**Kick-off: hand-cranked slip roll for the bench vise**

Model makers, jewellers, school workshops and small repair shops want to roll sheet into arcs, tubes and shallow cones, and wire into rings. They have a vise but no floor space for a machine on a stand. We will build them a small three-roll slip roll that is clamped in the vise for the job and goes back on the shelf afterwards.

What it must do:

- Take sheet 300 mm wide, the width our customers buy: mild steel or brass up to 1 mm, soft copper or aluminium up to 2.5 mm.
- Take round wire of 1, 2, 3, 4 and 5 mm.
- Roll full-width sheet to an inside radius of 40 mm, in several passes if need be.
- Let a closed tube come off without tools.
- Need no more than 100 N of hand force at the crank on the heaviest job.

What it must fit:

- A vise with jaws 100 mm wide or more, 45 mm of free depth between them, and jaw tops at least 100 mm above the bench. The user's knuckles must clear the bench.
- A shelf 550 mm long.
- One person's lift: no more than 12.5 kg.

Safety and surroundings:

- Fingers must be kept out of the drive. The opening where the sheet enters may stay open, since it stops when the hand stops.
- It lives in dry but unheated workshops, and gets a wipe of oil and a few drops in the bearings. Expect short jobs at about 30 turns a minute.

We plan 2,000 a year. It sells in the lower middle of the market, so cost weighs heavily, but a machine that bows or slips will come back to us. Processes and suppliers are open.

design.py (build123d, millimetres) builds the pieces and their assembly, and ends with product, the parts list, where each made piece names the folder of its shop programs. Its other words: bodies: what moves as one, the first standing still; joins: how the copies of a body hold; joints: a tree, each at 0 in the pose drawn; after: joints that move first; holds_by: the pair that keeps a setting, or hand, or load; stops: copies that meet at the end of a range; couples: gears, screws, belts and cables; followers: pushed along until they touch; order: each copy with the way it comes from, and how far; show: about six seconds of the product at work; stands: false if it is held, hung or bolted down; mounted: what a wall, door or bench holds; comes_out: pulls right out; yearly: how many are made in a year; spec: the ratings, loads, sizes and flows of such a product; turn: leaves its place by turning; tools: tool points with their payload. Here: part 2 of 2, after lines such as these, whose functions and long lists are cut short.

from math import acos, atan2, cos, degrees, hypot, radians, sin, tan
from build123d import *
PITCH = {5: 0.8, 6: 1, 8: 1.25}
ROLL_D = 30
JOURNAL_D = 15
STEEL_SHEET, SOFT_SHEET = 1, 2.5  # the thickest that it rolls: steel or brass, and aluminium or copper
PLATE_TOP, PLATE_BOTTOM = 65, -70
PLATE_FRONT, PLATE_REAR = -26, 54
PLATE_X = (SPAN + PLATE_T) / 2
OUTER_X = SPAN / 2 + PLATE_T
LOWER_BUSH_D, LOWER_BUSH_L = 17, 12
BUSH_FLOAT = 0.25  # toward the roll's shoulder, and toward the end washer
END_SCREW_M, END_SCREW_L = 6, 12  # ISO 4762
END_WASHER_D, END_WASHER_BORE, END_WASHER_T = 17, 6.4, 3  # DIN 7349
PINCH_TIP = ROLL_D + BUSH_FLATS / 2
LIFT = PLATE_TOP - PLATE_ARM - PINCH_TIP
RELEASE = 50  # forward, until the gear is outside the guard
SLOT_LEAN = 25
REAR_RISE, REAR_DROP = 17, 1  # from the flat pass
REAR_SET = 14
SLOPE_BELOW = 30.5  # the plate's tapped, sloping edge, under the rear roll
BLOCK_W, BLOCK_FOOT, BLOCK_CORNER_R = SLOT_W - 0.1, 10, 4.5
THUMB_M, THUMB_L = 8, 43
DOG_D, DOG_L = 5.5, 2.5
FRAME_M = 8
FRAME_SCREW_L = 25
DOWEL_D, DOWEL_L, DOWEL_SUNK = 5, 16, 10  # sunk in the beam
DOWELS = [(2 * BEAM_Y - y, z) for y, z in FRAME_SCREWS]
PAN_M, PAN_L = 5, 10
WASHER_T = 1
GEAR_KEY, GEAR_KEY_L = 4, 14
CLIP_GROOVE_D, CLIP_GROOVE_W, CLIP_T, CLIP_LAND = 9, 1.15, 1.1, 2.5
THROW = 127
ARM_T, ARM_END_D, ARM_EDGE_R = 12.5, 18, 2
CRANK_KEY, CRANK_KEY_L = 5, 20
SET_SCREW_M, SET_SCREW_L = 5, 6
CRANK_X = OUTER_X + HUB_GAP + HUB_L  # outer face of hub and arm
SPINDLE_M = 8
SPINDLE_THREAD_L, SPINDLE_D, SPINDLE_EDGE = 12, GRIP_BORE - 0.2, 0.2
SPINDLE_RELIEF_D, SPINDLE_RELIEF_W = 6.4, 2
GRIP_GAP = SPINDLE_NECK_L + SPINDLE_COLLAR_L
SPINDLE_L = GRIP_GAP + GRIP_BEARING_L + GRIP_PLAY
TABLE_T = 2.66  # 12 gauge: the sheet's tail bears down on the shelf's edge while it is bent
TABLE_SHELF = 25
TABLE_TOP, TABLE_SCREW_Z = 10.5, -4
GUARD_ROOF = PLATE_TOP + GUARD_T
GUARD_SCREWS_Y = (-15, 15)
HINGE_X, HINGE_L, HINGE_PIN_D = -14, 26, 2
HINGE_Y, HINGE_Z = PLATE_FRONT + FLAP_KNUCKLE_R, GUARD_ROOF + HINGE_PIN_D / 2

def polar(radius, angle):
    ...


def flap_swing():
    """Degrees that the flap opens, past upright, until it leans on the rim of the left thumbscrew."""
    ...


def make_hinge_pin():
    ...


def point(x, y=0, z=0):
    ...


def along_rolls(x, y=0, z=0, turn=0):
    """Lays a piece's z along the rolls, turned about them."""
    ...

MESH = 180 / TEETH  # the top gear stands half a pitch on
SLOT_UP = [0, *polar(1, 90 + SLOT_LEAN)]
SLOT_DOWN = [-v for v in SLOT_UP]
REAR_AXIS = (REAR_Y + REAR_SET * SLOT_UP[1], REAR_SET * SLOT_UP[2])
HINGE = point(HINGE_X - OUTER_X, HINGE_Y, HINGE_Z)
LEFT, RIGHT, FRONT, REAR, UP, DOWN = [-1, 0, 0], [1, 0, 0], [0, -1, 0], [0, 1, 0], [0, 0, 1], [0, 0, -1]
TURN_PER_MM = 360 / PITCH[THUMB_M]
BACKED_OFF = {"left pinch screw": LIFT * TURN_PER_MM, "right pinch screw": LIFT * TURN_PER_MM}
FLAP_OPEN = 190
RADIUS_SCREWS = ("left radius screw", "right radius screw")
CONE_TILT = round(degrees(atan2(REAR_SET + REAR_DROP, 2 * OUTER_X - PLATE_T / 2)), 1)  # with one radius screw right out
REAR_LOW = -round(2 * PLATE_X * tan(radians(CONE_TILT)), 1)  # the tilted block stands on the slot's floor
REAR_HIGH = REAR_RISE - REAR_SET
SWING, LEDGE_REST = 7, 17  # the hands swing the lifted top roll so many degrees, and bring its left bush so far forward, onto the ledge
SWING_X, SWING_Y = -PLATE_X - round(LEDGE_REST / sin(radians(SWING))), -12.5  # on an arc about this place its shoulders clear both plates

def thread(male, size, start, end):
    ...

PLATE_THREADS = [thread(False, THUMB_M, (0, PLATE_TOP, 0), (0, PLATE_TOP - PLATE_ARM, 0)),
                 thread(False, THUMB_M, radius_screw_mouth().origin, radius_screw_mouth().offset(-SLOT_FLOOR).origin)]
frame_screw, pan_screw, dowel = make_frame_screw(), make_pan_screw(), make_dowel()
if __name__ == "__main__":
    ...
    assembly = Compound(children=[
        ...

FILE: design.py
        along_rolls(HINGE_X - OUTER_X - HINGE_L / 2, HINGE_Y, HINGE_Z) * make_hinge_pin(),  # Hinge pin-1
        *[Pos(point(s * PLATE_X, PLATE_FRONT - TABLE_T, TABLE_SCREW_Z)) * Rot(X=90) * Rot(Z=45) * pan_screw for s in (-1, 1)],  # Pan screw
        *[Pos(point(-PLATE_X, y, GUARD_ROOF)) * pan_screw for y in GUARD_SCREWS_Y],  # Pan screw
        along_rolls(CRANK_X + SPINDLE_L + WASHER_T, 0, -THROW) * pan_screw,  # Pan screw-5
    ])

product = {
    "name": "Hand slip roll 320 mm",
    "yearly": 2000,
    "pieces": {
        "Beam": {"folder": "beam", "material": "cast iron", "finish": "#5b8fe0 paint"},
        "Left plate": {"folder": "left_plate", "material": "mild steel S235", "finish": "zinc steel", "threads": PLATE_THREADS},
        "Right plate": {"folder": "right_plate", "material": "mild steel S235", "finish": "zinc steel", "threads": PLATE_THREADS},
        "Table": {"folder": "table", "material": "structural steel S355", "finish": "zinc steel"},
        "Lower roll": {"folder": "lower_roll", "material": "steel C45", "finish": "steel"},
        "Top roll": {"folder": "top_roll", "material": "steel C45", "finish": "steel"},
        "Rear roll": {"folder": "rear_roll", "material": "steel C45", "finish": "steel"},
        "Top bush": {"folder": "top_bush", "material": "phosphor bronze", "finish": "bronze"},
        "Long top bush": {"folder": "long_top_bush", "material": "phosphor bronze", "finish": "bronze"},
        "Rear block": {"folder": "rear_block", "material": "phosphor bronze", "finish": "bronze"},
        "Thumbscrew": {"folder": "thumbscrew", "material": "free-cutting steel 11SMnPb30", "finish": "zinc steel",
                       "threads": [thread(True, THUMB_M, (0, 0, DOG_L), (0, 0, THUMB_L - 2 * PITCH[THUMB_M]))]},
        "Gear": {"folder": "gear", "material": "sintered steel", "finish": "blackened steel"},
        "Crank": {"folder": "crank", "material": "cast iron", "finish": "#6497d2 paint",
                  "threads": [thread(False, SPINDLE_M, (0, -THROW, 0), (0, -THROW, -ARM_T))]},
        "Grip spindle": {"folder": "grip_spindle", "material": "alloy steel 42CrMo4", "finish": "zinc steel",
                         "threads": [thread(True, SPINDLE_M, (0, 0, -SPINDLE_RELIEF_W), (0, 0, -SPINDLE_THREAD_L))]},
        "Grip": {"folder": "grip", "material": "bakelite", "finish": "black plastic"},
        "Guard": {"folder": "guard", "material": "steel DC01", "finish": "zinc steel"},
        "Flap": {"folder": "flap", "material": "steel DC01", "finish": "zinc steel"},
        "Lower bush": {"bought": f"PTFE-lined wrapped flanged bush ISO 3547 {JOURNAL_D} x {LOWER_BUSH_D} x {LOWER_BUSH_L}",
                       "material": "steel DC01", "finish": "steel", "grams": 6},
        "Gear key": {"bought": f"parallel key DIN 6885 A {GEAR_KEY} x {GEAR_KEY} x {GEAR_KEY_L}",
                     "material": "steel C45", "finish": "steel", "grams": 1.7},
        "Crank key": {"bought": f"parallel key DIN 6885 A {CRANK_KEY} x {CRANK_KEY} x {CRANK_KEY_L}",
                      "material": "steel C45", "finish": "steel", "grams": 3.7},
        "Gear clip": {"bought": f"DIN6799 {CLIP_GROOVE_D}", "finish": "blackened steel"},
        "Frame screw": {"bought": f"ISO4762 M{FRAME_M}x{FRAME_SCREW_L}", "finish": "blackened steel"},
        "End screw": {"bought": f"ISO4762 M{END_SCREW_M}x{END_SCREW_L}", "finish": "blackened steel"},
        "End washer": {"bought": f"thick washer DIN 7349 {END_WASHER_BORE} x {END_WASHER_D} x {END_WASHER_T}",
                       "material": "mild steel S235", "finish": "zinc steel", "grams": 4.6},
        "Pan screw": {"bought": f"ISO7045 M{PAN_M}x{PAN_L}", "finish": "zinc steel"},
        "Set screw": {"bought": f"ISO4026 M{SET_SCREW_M}x{SET_SCREW_L}", "finish": "blackened steel"},
        "Grip washer": {"bought": f"ISO7089 M{PAN_M}", "finish": "zinc steel"},
        "Hinge pin": {"bought": f"ISO2338 {HINGE_PIN_D}x{HINGE_L}"},
        "Dowel": {"bought": f"ISO2338 {DOWEL_D}x{DOWEL_L}"},
    },
    "bodies": {
        "frame": ["Beam-1"],
        "lower roll": ["Lower roll-1", "Gear-1", "Gear key-1", "Gear clip-1", "Crank-1", "Crank key-1", "Set screw-1",
                       "Grip spindle-1", "Grip washer-1", "Pan screw-5"],
        "grip": ["Grip-1"],
        "left top bush": ["Top bush-1"],
        "right top bush": ["Long top bush-1"],
        "top roll": ["Top roll-1", "Gear-2", "Gear key-2", "Gear clip-2", "End washer-1", "End screw-1"],
        "rear blocks": ["Rear block-1", "Rear block-2"],  # two loose pieces, which only the roll's journals keep in line
        "rear roll": ["Rear roll-1"],
        "left pinch screw": ["Thumbscrew-1"],
        "right pinch screw": ["Thumbscrew-2"],
        "left radius screw": ["Thumbscrew-3"],
        "right radius screw": ["Thumbscrew-4"],
        "flap": ["Flap-1"],
    },
    "joins": [
        ["Lower bush-1", "Left plate-1", "press"],
        ["Lower bush-2", "Right plate-1", "press"],
        *[[f"Dowel-{k + 1}", "Beam-1", "press"] for k in range(2 * len(DOWELS))],
        ["Hinge pin-1", "Guard-1", "crimp"],  # the guard's knuckles are closed on it once it is in
        # The threads that go round with the crank are screwed home with a threadlocker that hand tools undo
        ["Set screw-1", "Crank-1", "glue"],
        ["Grip spindle-1", "Crank-1", "glue"],
        ["Pan screw-5", "Grip spindle-1", "glue"],
    ],
    "joints": [
        {"name": "crank", "type": "hinge", "on": "frame", "moves": "lower roll", "at": point(0), "axis": RIGHT, "holds_by": "hand"},
        {"name": "grip", "type": "hinge", "on": "lower roll", "moves": "grip", "at": point(CRANK_X + GRIP_GAP, 0, -THROW), "axis": RIGHT},
        *[{"name": name, "type": "screw", "on": "frame", "moves": name, "at": point(s * PLATE_X, 0, PLATE_TOP), "axis": UP,
           "pitch": PITCH[THUMB_M], "range": [0, (PLATE_TOP - PINCH_TIP) * TURN_PER_MM], "comes_out": True} for s, name in zip((-1, 1), BACKED_OFF)],
        # The sheet lifts the top roll against its two screws, each end as far as its own screw allows. It has no pivot: to free a
        # closed tube it is lifted and swung by hand until the left slot's mouth carries it, or is taken right out forward
        {"name": "pinch", "type": "turn-slide", "on": "frame", "moves": "left top bush", "at": point(SWING_X, SWING_Y, ROLL_D), "axis": UP,
         "range": {"slide": [0, LIFT], "turn": [-SWING, 0]}, "after": {**BACKED_OFF, "flap": FLAP_OPEN, "pinch.slide": LIFT},
         "holds_by": ["Thumbscrew-1", "Top bush-1"]},
        {"name": "top roll", "type": "hinge", "on": "left top bush", "moves": "top roll", "at": point(0, 0, ROLL_D), "axis": RIGHT},
        # Its end float, between the roll's shoulder and the end washer
        {"name": "right top bush", "type": "slide", "on": "left top bush", "moves": "right top bush", "at": point(PLATE_X, 0, ROLL_D),
         "axis": RIGHT, "range": [-BUSH_FLOAT, BUSH_FLOAT], "holds_by": ["Thumbscrew-2", "Long top bush-1"]},
        *[{"name": name, "type": "screw", "on": "frame", "moves": name, "at": point(s * PLATE_X, *REAR_AXIS), "axis": SLOT_UP,
           "pitch": PITCH[THUMB_M], "range": [(BLOCK_FOOT - SLOPE_BELOW - REAR_SET) * TURN_PER_MM, REAR_HIGH * TURN_PER_MM], "comes_out": True}
          for s, name in zip((-1, 1), RADIUS_SCREWS)],
        # The rear roll rides on its two screws, and tilts for a cone when they are set unequally
        {"name": "radius", "type": "turn-slide", "on": "frame", "moves": "rear blocks", "at": point(-PLATE_X, *REAR_AXIS), "axis": SLOT_UP,
         "about": [0, *polar(-1, SLOT_LEAN)], "range": {"slide": [REAR_LOW, REAR_HIGH], "turn": [-CONE_TILT, CONE_TILT]}},
        # Idle: the sheet turns it
        {"name": "rear roll", "type": "hinge", "on": "rear blocks", "moves": "rear roll", "at": point(0, *REAR_AXIS), "axis": RIGHT},
        # Its weight keeps the flap shut, or leaning on the left pinch screw, 8 degrees sooner with that backed off
        {"name": "flap", "type": "hinge", "on": "frame", "moves": "flap", "at": HINGE, "axis": LEFT, "range": [0, flap_swing()], "holds_by": "hand"},
    ],
    "stops": [
        {"joint": "pinch.slide", "at": 0, "between": ["Top roll-1", "Lower roll-1"]},
        {"joint": "pinch.slide", "at": LIFT, "between": ["Top bush-1", "Left plate-1"]},
        {"joint": "pinch.turn", "at": 0, "between": ["Long top bush-1", "Right plate-1"]},
        {"joint": "right top bush", "at": -BUSH_FLOAT, "between": ["Long top bush-1", "Top roll-1"]},
        {"joint": "right top bush", "at": BUSH_FLOAT, "between": ["Long top bush-1", "End washer-1"]},
        {"joint": "radius.slide", "at": REAR_LOW, "between": ["Rear block-1", "Left plate-1"]},
        {"joint": "radius.slide", "at": REAR_HIGH, "between": ["Rear block-1", "Left plate-1"]},
        {"joint": "flap", "at": 0, "between": ["Flap-1", "Guard-1"]},
        {"joint": "flap", "at": flap_swing(), "between": ["Flap-1", "Thumbscrew-1"]},
    ],
    # It holds over all sheet thicknesses; lifted for release, the teeth part
    "couples": [{"follows": "top roll", "drive": "crank", "ratio": -1, "between": ["Gear-2", "Gear-1"]}],
    "followers": [{"joint": "radius.slide", "between": ["Rear block-1", "Thumbscrew-3"], "toward": -1},
                  {"joint": "radius.turn", "between": ["Rear block-2", "Thumbscrew-4"], "toward": -1}],
    "tools": [{"on": "Table-1", "at": point(0, PLATE_FRONT - TABLE_SHELF / 2, TABLE_TOP), "payload_kg": 7.2}],  # a metre of the thickest copper, full width
    "order": [
        {"put": ["Beam-1"]},
        {"put": ["Dowel-1", "Dowel-2"], "from": LEFT, "travel": 15},
        {"put": ["Dowel-3", "Dowel-4"], "from": RIGHT, "travel": 15},
        {"group": "left side", "steps": [{"put": ["Left plate-1"]}, {"put": ["Lower bush-1"], "from": RIGHT, "travel": 20}]},
        {"put": ["@left side"], "from": LEFT, "travel": 20},
        {"put": ["Frame screw-1"], "from": LEFT, "travel": 35},
        {"put": ["Rear block-1"], "from": RIGHT, "travel": 20},
        {"put": ["Lower roll-1"], "from": RIGHT, "travel": 45},
        {"put": ["Rear roll-1"], "from": RIGHT, "travel": 20},
        {"put": ["Rear block-2"], "from": RIGHT, "travel": 55},
        {"group": "right side", "steps": [{"put": ["Right plate-1"]}, {"put": ["Lower bush-2"], "from": LEFT, "travel": 20}]},
        {"put": ["@right side"], "from": RIGHT, "travel": 55},
        {"put": ["Frame screw-3", "Frame screw-4"], "from": RIGHT, "travel": 35},
        {"put": ["Thumbscrew-3", "Thumbscrew-4"], "from": SLOT_DOWN, "travel": 25},
        {"put": ["Gear key-1"], "from": REAR, "travel": 10},
        {"put": ["Gear-1"], "from": LEFT, "travel": 25},
        {"put": ["Gear clip-1"], "from": FRONT, "travel": 30},
        {"group": "top roll", "steps": [
            {"put": ["Top roll-1"]},
            {"put": ["Top bush-1"], "from": LEFT, "travel": 45},
            {"put": ["Gear key-2"], "from": [0, *polar(1, MESH)], "travel": 10},
            {"put": ["Gear-2"], "from": LEFT, "travel": 25},
            {"put": ["Gear clip-2"], "from": [0, *polar(-1, MESH)], "travel": 30},
            {"put": ["Long top bush-1"], "from": RIGHT, "travel": 25},
            {"put": ["End washer-1"], "from": RIGHT, "travel": 15},
            {"put": ["End screw-1"], "from": RIGHT, "travel": 25}]},
        {"put": ["@top roll"], "path": [[0, 0, LIFT], [0, -RELEASE, 0]]},
        {"put": ["Guard-1"], "from": LEFT, "travel": 45},
        {"put": ["Frame screw-2"], "from": LEFT, "travel": 70},
        {"put": ["Pan screw-3", "Pan screw-4"], "from": UP, "travel": 15},
        {"put": ["Flap-1"], "from": FRONT, "travel": 25},
        {"put": ["Hinge pin-1"], "from": LEFT, "travel": 40},
        {"put": ["Thumbscrew-1", "Thumbscrew-2"], "from": UP, "travel": 35},
        {"put": ["Table-1"], "from": FRONT, "travel": 15},
        {"put": ["Pan screw-1", "Pan screw-2"], "from": FRONT, "travel": 35},
        {"put": ["Crank key-1"], "from": REAR, "travel": 10},
        {"put": ["Crank-1"], "from": RIGHT, "travel": 35},
        {"put": ["Set screw-1"], "from": REAR, "travel": 10},
        {"put": ["Grip spindle-1"], "from": RIGHT, "travel": 15},
        {"put": ["Grip-1"], "from": RIGHT, "travel": 45},
        {"put": ["Grip washer-1"], "from": RIGHT, "travel": 15},
        {"put": ["Pan screw-5"], "from": RIGHT, "travel": 25},
    ],
    "show": [
        {"move": {**dict.fromkeys(BACKED_OFF, SOFT_SHEET * TURN_PER_MM), "pinch.slide": STEEL_SHEET,
                  **dict.fromkeys(RADIUS_SCREWS, -10 * TURN_PER_MM)}, "seconds": 0.6},
        {"move": dict.fromkeys(BACKED_OFF, STEEL_SHEET * TURN_PER_MM), "seconds": 0.4},
        {"move": {"crank": -360, "grip": 360, "rear roll": -360}, "seconds": 1.5, "steady": True},
        {"move": dict.fromkeys(RADIUS_SCREWS, TURN_PER_MM), "seconds": 0.7},
        {"move": {"crank": -720, "grip": 720, "rear roll": -720}, "seconds": 1.5, "steady": True},
        {"move": {**BACKED_OFF, "flap": FLAP_OPEN}, "seconds": 0.7},
        {"move": {"pinch.slide": LIFT}, "seconds": 0.5},
        {"move": {"pinch.turn": -SWING}, "seconds": 0.8},
    ],
    "stands": False,
    "mounted": ["Beam-1"],  # by its tongue, in a bench vise
    "spec": {
        "size": [480, None, 228],
        "grams": 10000,
        # Soft copper of 2.5 mm, full width, rolled to a radius of 40 in four passes; steel of 1 mm asks less
        "work": [{"drive": "crank", "by": "arm", "out": "top roll", "travel": 360, "newtons": 6500},
                 {"drive": "left radius screw", "by": "hand", "out": "radius.slide", "travel": REAR_RISE, "newtons": 1000}],
        # The sheet spreads each of these forces over its width
        "loads": [{"on": "Top roll-1", "newtons": 7000, "way": UP, "at": point(0, 0, ROLL_D / 2)},
                  {"on": "Lower roll-1", "newtons": 5400, "way": DOWN},
                  {"on": "Rear roll-1", "newtons": 2000, "way": SLOT_DOWN},
                  {"on": "Table-1", "newtons": 600, "way": DOWN},
                  {"joint": "crank", "newton_metres": 14}],
        "mates": [["Lower roll-1", "keyed shaft 15"], ["Crank-1", "keyed hub 15"], ["Top roll-1", "keyed shaft 12"], ["Gear-1", "keyed hub 12"]],
    },
}
